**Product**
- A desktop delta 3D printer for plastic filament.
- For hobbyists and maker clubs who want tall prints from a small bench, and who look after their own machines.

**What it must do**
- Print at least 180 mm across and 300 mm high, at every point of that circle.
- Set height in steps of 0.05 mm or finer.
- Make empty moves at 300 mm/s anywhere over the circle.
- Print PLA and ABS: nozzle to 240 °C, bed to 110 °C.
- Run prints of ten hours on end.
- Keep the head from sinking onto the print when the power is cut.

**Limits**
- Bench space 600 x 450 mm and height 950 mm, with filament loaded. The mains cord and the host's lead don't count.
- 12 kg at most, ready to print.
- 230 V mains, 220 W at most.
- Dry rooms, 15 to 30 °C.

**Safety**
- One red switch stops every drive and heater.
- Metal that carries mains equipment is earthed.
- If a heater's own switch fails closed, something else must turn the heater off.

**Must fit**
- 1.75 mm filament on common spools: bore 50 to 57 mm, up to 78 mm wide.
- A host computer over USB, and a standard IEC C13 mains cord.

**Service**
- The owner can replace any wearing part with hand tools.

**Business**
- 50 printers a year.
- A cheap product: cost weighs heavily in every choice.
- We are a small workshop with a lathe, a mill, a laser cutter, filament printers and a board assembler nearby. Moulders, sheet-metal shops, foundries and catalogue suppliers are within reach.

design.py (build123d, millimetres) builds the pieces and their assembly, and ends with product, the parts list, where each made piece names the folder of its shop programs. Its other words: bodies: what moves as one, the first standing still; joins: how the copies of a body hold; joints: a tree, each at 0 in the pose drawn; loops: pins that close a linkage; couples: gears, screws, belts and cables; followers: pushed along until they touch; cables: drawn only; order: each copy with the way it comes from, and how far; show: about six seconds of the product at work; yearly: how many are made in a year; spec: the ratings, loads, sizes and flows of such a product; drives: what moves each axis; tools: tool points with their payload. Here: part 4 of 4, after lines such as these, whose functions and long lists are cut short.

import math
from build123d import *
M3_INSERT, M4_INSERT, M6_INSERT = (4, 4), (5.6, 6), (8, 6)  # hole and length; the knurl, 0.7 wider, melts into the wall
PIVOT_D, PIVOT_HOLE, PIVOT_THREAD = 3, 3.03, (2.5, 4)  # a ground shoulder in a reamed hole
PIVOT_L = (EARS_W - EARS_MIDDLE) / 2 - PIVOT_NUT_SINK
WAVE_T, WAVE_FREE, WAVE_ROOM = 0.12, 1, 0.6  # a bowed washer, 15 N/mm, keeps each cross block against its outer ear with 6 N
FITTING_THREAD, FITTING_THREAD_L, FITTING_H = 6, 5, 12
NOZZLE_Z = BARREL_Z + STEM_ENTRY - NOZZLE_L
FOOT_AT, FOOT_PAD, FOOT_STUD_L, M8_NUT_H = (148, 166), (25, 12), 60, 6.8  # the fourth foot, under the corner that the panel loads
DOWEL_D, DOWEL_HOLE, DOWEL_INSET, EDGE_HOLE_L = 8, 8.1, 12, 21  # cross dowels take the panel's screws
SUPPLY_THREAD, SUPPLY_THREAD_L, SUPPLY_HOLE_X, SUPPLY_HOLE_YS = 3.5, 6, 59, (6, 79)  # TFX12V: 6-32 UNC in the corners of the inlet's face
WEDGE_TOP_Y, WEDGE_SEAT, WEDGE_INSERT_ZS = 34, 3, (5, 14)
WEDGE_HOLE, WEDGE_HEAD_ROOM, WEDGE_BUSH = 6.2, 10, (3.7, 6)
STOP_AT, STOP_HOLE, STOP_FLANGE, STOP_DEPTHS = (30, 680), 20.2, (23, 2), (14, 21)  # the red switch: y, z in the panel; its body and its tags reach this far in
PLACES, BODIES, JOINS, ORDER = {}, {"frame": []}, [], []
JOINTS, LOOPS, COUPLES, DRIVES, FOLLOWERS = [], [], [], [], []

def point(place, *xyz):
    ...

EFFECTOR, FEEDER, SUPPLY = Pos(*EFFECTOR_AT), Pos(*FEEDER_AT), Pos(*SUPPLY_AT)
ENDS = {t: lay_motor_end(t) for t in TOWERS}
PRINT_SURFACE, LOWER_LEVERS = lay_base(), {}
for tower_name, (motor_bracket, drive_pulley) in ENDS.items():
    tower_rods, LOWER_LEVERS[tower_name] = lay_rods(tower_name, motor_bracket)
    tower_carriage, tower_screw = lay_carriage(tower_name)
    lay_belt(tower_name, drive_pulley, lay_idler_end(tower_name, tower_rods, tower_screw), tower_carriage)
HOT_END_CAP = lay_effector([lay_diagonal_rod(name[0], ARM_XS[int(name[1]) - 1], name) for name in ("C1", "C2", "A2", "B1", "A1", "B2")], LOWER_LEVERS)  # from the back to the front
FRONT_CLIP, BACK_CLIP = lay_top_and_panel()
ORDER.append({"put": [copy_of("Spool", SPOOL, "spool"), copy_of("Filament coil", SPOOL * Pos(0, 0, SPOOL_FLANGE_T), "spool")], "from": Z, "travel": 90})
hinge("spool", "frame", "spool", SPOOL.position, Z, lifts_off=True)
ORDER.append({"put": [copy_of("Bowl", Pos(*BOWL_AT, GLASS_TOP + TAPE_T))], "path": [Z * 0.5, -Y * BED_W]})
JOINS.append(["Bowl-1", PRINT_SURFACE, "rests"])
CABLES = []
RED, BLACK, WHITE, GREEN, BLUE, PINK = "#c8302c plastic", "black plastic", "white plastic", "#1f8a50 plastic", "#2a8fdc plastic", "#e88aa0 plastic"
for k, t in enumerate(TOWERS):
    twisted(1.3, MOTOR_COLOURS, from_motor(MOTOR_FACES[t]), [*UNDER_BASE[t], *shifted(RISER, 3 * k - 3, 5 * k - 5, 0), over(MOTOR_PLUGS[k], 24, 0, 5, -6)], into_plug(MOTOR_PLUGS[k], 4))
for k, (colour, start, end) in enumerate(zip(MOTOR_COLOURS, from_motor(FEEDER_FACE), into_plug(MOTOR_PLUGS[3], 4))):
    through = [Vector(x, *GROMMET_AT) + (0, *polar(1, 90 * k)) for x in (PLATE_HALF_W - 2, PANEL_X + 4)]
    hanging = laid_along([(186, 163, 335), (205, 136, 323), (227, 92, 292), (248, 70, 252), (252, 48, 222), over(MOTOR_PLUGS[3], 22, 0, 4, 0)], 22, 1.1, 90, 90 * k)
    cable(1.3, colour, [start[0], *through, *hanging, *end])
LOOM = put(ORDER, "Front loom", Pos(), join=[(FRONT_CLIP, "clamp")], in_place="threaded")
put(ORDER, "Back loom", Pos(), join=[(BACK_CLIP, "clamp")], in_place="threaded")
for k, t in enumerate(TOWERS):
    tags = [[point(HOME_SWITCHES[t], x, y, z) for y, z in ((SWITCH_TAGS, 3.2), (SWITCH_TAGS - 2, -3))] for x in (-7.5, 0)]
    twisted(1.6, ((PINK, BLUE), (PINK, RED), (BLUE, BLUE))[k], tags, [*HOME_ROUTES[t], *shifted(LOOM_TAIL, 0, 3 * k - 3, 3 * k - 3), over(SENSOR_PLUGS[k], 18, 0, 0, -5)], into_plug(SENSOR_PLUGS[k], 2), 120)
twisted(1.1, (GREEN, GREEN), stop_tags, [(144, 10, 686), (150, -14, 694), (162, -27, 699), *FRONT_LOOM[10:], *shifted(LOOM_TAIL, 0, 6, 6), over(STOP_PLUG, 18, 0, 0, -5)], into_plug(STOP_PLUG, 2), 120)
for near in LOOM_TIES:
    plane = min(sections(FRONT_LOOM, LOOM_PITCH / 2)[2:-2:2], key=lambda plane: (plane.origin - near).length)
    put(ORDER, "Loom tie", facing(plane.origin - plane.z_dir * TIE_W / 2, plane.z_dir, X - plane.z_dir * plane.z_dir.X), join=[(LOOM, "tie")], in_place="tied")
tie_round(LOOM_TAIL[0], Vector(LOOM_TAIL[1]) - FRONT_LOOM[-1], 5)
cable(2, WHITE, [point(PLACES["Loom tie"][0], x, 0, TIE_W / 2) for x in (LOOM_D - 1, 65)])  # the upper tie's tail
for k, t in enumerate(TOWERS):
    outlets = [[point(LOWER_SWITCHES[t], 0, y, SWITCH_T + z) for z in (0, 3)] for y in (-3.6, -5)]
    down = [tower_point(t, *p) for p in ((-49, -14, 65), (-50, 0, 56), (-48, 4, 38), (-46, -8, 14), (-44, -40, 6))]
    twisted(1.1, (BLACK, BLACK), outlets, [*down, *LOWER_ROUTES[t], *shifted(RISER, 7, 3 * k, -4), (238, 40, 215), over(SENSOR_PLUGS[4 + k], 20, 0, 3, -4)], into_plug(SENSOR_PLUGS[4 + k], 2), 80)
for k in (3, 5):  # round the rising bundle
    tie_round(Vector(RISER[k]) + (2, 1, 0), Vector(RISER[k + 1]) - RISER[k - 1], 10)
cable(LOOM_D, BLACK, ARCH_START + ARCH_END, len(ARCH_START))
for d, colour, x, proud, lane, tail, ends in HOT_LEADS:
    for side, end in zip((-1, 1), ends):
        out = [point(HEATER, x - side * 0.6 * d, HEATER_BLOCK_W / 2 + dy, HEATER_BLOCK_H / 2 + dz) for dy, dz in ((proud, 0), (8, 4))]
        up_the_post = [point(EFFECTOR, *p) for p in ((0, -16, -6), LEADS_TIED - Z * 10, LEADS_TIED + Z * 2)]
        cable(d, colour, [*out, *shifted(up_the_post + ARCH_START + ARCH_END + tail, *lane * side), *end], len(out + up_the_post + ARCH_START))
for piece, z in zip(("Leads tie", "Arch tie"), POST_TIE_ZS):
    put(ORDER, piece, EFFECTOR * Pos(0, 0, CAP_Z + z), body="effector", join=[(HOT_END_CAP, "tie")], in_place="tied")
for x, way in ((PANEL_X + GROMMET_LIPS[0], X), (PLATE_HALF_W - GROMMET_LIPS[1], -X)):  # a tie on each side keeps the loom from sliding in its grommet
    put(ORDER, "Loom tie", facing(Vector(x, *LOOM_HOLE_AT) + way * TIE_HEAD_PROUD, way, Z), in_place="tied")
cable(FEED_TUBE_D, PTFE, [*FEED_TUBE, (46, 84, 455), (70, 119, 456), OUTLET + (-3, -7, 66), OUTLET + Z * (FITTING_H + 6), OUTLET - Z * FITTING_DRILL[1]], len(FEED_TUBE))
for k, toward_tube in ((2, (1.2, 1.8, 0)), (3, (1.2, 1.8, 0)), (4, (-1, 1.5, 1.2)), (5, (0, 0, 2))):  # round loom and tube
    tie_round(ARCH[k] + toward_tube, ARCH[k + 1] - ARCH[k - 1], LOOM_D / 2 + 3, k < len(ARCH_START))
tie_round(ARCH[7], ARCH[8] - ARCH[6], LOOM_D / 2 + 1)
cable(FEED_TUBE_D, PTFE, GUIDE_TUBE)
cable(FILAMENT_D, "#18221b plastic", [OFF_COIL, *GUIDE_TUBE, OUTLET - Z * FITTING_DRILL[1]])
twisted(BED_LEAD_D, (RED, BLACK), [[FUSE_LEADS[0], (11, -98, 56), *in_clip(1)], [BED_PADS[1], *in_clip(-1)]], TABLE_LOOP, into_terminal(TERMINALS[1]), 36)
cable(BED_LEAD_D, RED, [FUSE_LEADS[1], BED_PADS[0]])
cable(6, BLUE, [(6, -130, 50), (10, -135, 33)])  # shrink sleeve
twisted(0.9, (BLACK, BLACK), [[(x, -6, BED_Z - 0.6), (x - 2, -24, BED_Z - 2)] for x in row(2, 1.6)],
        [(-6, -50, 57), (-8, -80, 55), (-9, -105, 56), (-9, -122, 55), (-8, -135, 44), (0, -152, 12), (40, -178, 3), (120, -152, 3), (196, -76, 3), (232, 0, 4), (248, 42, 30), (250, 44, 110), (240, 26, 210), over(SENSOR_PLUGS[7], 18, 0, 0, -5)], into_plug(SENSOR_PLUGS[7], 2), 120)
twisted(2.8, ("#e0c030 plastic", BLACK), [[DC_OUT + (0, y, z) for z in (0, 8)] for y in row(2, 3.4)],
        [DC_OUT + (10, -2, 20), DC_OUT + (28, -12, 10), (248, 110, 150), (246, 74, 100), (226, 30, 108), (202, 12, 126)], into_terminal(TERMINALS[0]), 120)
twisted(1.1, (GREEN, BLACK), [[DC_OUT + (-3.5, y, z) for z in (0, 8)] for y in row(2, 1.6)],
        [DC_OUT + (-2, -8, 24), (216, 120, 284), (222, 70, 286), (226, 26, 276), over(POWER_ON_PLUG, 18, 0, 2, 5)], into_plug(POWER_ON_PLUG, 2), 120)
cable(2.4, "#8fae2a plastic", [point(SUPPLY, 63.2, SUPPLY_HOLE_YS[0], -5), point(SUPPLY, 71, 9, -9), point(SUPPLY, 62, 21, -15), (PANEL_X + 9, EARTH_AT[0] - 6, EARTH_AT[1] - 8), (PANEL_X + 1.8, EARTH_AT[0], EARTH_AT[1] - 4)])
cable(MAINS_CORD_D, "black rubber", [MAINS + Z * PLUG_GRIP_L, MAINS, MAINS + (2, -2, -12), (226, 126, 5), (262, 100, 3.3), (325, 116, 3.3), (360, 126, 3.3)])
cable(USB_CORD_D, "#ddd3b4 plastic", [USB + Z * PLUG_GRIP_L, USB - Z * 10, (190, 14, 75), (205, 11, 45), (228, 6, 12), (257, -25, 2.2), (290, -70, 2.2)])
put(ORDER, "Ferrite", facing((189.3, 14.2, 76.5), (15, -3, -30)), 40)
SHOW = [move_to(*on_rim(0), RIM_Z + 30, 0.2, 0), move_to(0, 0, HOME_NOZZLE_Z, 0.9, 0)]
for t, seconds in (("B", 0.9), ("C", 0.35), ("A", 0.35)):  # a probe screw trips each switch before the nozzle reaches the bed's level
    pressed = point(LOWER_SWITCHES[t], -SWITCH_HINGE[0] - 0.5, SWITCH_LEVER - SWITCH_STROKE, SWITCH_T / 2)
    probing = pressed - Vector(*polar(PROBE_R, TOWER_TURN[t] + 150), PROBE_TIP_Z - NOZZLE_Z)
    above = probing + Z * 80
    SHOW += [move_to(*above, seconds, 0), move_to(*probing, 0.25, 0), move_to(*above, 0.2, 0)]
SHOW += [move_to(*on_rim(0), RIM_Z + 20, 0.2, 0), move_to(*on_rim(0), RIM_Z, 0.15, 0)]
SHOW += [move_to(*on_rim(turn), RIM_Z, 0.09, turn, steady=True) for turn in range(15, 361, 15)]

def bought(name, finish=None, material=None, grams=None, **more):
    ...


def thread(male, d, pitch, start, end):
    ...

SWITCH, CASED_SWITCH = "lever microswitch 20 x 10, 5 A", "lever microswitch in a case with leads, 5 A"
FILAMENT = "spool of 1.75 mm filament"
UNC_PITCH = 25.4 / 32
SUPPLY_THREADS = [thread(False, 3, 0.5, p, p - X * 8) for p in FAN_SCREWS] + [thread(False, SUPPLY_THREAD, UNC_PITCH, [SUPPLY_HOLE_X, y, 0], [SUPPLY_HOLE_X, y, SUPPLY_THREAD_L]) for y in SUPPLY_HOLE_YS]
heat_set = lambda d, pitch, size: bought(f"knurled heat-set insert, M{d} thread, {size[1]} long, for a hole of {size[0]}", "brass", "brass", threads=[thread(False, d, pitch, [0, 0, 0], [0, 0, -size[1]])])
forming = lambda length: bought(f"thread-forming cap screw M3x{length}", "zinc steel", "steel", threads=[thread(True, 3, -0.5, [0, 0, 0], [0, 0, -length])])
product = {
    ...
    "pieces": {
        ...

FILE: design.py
        "Heater cartridge": bought("heater cartridge 6 x 16, 12 V 40 W", "stainless steel", "stainless steel 304", 3),
        "Nozzle thermistor": bought("thermistor cartridge 3 x 15, 100 k", "stainless steel", "stainless steel 304", 1),
        "Bed heater": bought("MK2 heated bed 214 x 214, 12 V 110 W", "#d8383f plastic", "FR4", 150),
        "Bed thermistor": bought("film thermistor 100 k", "#b8742a plastic"),
        "Tube fitting": bought("push fitting PC4-M6", "brass", "brass", 5, threads=[thread(True, FITTING_THREAD, 1, [0, 0, 0], [0, 0, -FITTING_THREAD_L])]),
        "Bed fuse": bought("thermal fuse 152 C, holding temperature 128 C, 15 A, in a flat case", "steel", "steel", 2),
        "Bed foil": bought("self-adhesive aluminium foil 214 x 214", "aluminium", "aluminium"),
        "Lead clip": bought("self-adhesive cable clip, two ways", "#8a8478 plastic", "PA6"),
        "Lever sleeve": bought("brass spacer 5 x 3.1 x 18", "brass", "brass"),
        "Bed spacer": bought("nylon spacer 6 x 3.2 x 8", "white plastic", "PA6"),
        "Board spacer": bought("nylon spacer 5 x 2.7 x 3", "white plastic", "PA6"),
        "Glass": bought("borosilicate glass 200 x 200 x 3", "clear", "glass", 268),
        "Bed tape": bought("blue masking tape 48 mm, laid edge to edge", "#2a8fdc plastic", "card"),
        "Tape strip": bought("blue masking tape 48 mm", "#2a8fdc plastic", "card"),
        "Home switch": bought(SWITCH, "black plastic", grams=2),
        "Switch lever": bought(SWITCH, "stainless steel", "stainless steel 304"),
        "Lower switch": bought(CASED_SWITCH, "black plastic", grams=4),
        "Lower lever": bought(CASED_SWITCH, "stainless steel", "stainless steel 304"),
        "Supply": bought("TFX power supply 230 V 300 W, 12 V 22 A, with fuse, switch and fan", "#aeb8ac paint", "steel", 1100, threads=SUPPLY_THREADS),
        "Fan guard": bought("wire fan guard 80 mm", "brass", "steel"),
        "Controller": bought("Mega 2560 controller board, 5 V", "#14262e plastic", grams=37),
        "Pin header": bought("board-stacking pin header 1 x 8, 2.54 mm, two insulators, 7.5 high", "black plastic"),
        "Stepper driver": bought("A4988 stepper driver module 2 A, with sockets", "#1d3326 plastic", grams=3),
        "Driver heat sink": bought("self-adhesive heat sink 9 x 9 x 5", "aluminium", "aluminium"),
        "Motor plug": bought("keyed header and plug, 4 ways, 2.54 mm, 3 A", "black plastic"),
        "Sensor plug": bought("keyed header and plug, 2 ways, 2.54 mm", "black plastic"),
        "Supply terminal": bought("screw terminal, 2 ways, 5.08 mm, 24 A", "#5fa84f plastic"),
        "Heater terminal": bought("screw terminal, 2 ways, 5.08 mm, 16 A", "#3a78a8 plastic"),
        "USB plug": bought("USB B plug of the host's lead", "#ddd3b4 plastic"),
        "Mains plug": bought("IEC C13 plug of the mains cord", "black plastic"),
        "Stop switch": bought(f"round red rocker switch, one pole, gilt contacts, snapped into a hole of {STOP_HOLE}", RED, grams=6),
        "Supply bush": bought(f"brass spacer {WEDGE_BUSH[1]} x {WEDGE_BUSH[0]} x {WEDGE_SEAT}", "brass", "brass"),
        "Foot": bought(f"levelling foot M8 x {FOOT_STUD_L}, pad {FOOT_PAD[0]}", "zinc steel", "steel", 40, threads=[thread(True, 8, 1.25, [0, 0, FOOT_PAD[1]], [0, 0, FOOT_PAD[1] + FOOT_STUD_L])]),
        "Earth tag": bought("ring terminal M4", "zinc steel", "copper"),
        "Lead grommet": bought("grommet for an 8 mm hole", "black rubber", "rubber"),
        "Loom grommet": bought("grommet for a 16 mm hole", "black rubber", "rubber"),
        "Loom clip": bought("nylon P-clip 10 mm", "#6f7468 plastic", "PA6"),
        "Front loom": bought("slit corrugated loom 10 x 830, wall 0.3", BLACK, "PP", 12, flexible=True),
        "Back loom": bought("slit corrugated loom 10 x 290, wall 0.3", BLACK, "PP", 4, flexible=True),
        "Loom tie": bought("cable tie 2.5 x 100, round the loom", "white plastic", "PA6"),
        "Leads tie": bought("cable tie 2.5 x 100, round the cap's post and the leads", "white plastic", "PA6"),
        "Arch tie": bought("cable tie 2.5 x 100, round the cap's post and the loom", "white plastic", "PA6"),
        "Ferrite": bought("ferrite sleeve of the host's lead", "#ddd3b4 plastic"),
        "Spool": bought(FILAMENT, "black plastic", "PS", prop=True),
        "Filament coil": bought(FILAMENT, "#18221b plastic", "PLA", 600, prop=True),
        "Bowl": bought("the print that lies on the bed", "#c4cabe plastic", "PLA", prop=True),
        "Homing screw": forming(16), "Probe screw": forming(25),
        "Pivot screw": bought(f"ground shoulder screw 3 x {PIVOT_L:g}, M2.5", "stainless steel", "stainless steel 303", threads=[thread(True, PIVOT_THREAD[0], 0.45, [0, 0, -PIVOT_L], [0, 0, -PIVOT_L - PIVOT_THREAD[1]])]),
        "Supply screw": bought("button head screw 6-32 UNC x 5/16", "zinc steel", "steel", threads=[thread(True, SUPPLY_THREAD, UNC_PITCH, [0, 0, 0], [0, 0, -7.9])]),
        "Cross dowel": bought("cross dowel M4, 8 x 9", "zinc steel", "steel", threads=[thread(False, 4, 0.7, [DOWEL_D / 2, 0, 0], [-DOWEL_D / 2, 0, 0])]),
        "Guide washer": bought("wide washer DIN 9021, 8.4 x 24 x 2", "zinc steel", "steel"),
        "Wave washer": bought(f"light wave spring washer 3.2 x 7 x {WAVE_T}, free height {WAVE_FREE}, 6 N at {WAVE_ROOM}", "stainless steel", "stainless spring steel 301", flexible=True),
        "Shim": bought("shim ring 8 x 12 x 1", "steel", "steel"),
        **{piece: bought(name, "zinc steel") for piece, name in {
            "Clamp screw": "ISO4762 M3x16", "Motor screw": "ISO4762 M3x8", "Cap screw": "ISO4762 M3x20",
            "Lever screw": "ISO4762 M3x30", "Pad screw": "ISO4762 M3x25", "Bed screw": "ISO7380 M3x25", "Edge screw": "ISO7380 M4x20",
            "Guard screw": "ISO7380 M3x8", "Clip screw": "ISO7380 M3x10", "Board screw": "ISO4762 M2.5x12", "Switch screw": "TAPPING 2.2x13",
            "Plate screw": "ISO4762 M4x16", "Holder screw": "ISO4762 M4x45", "Idler clamp screw": "ISO4762 M3x20", "Panel screw": "ISO7380 M4x10",
            "Pulley set screw": "ISO4026 M3x6", "Block set screw": "ISO4026 M3x4", "Short set screw": "ISO4026 M3x3", "Idler bolt": "ISO4017 M8x35",
            "M3 nut": "ISO4032 M3", "Lock nut": "ISO10511 M3", "Earth nut": "ISO10511 M4", "Clinch nut": "CLINCH M2.5", "Pivot nut": "ISO10511 M2.5", "M8 nut": "ISO4032 M8",
            "M3 washer": "ISO7089 M3", "M4 washer": "ISO7089 M4", "M8 washer": "ISO7089 M8"}.items()},
        "M3 insert": bought("INSERT M3x4"), "M4 insert": heat_set(4, 0.7, M4_INSERT), "M6 insert": heat_set(6, 1, M6_INSERT),
    },
    "bodies": BODIES,
    "joins": JOINS,
    "joints": JOINTS,
    "loops": LOOPS,
    "couples": COUPLES,
    "followers": FOLLOWERS,
    "drives": DRIVES,
    "tools": [{"on": "Nozzle-1", "at": point(EFFECTOR, 0, 0, NOZZLE_Z), "payload_kg": 0.05}],
    "cables": CABLES,
    "order": ORDER,
    "show": SHOW,
    "spec": {"grams": 10000, "volts": 230, "watts": 220, "hot": {"Heater cartridge-1": 240, "Bed heater-1": 110}, "mates": [["Motor bracket-1", "NEMA 17"], ["Feeder body-1", "NEMA 17"]]},
}
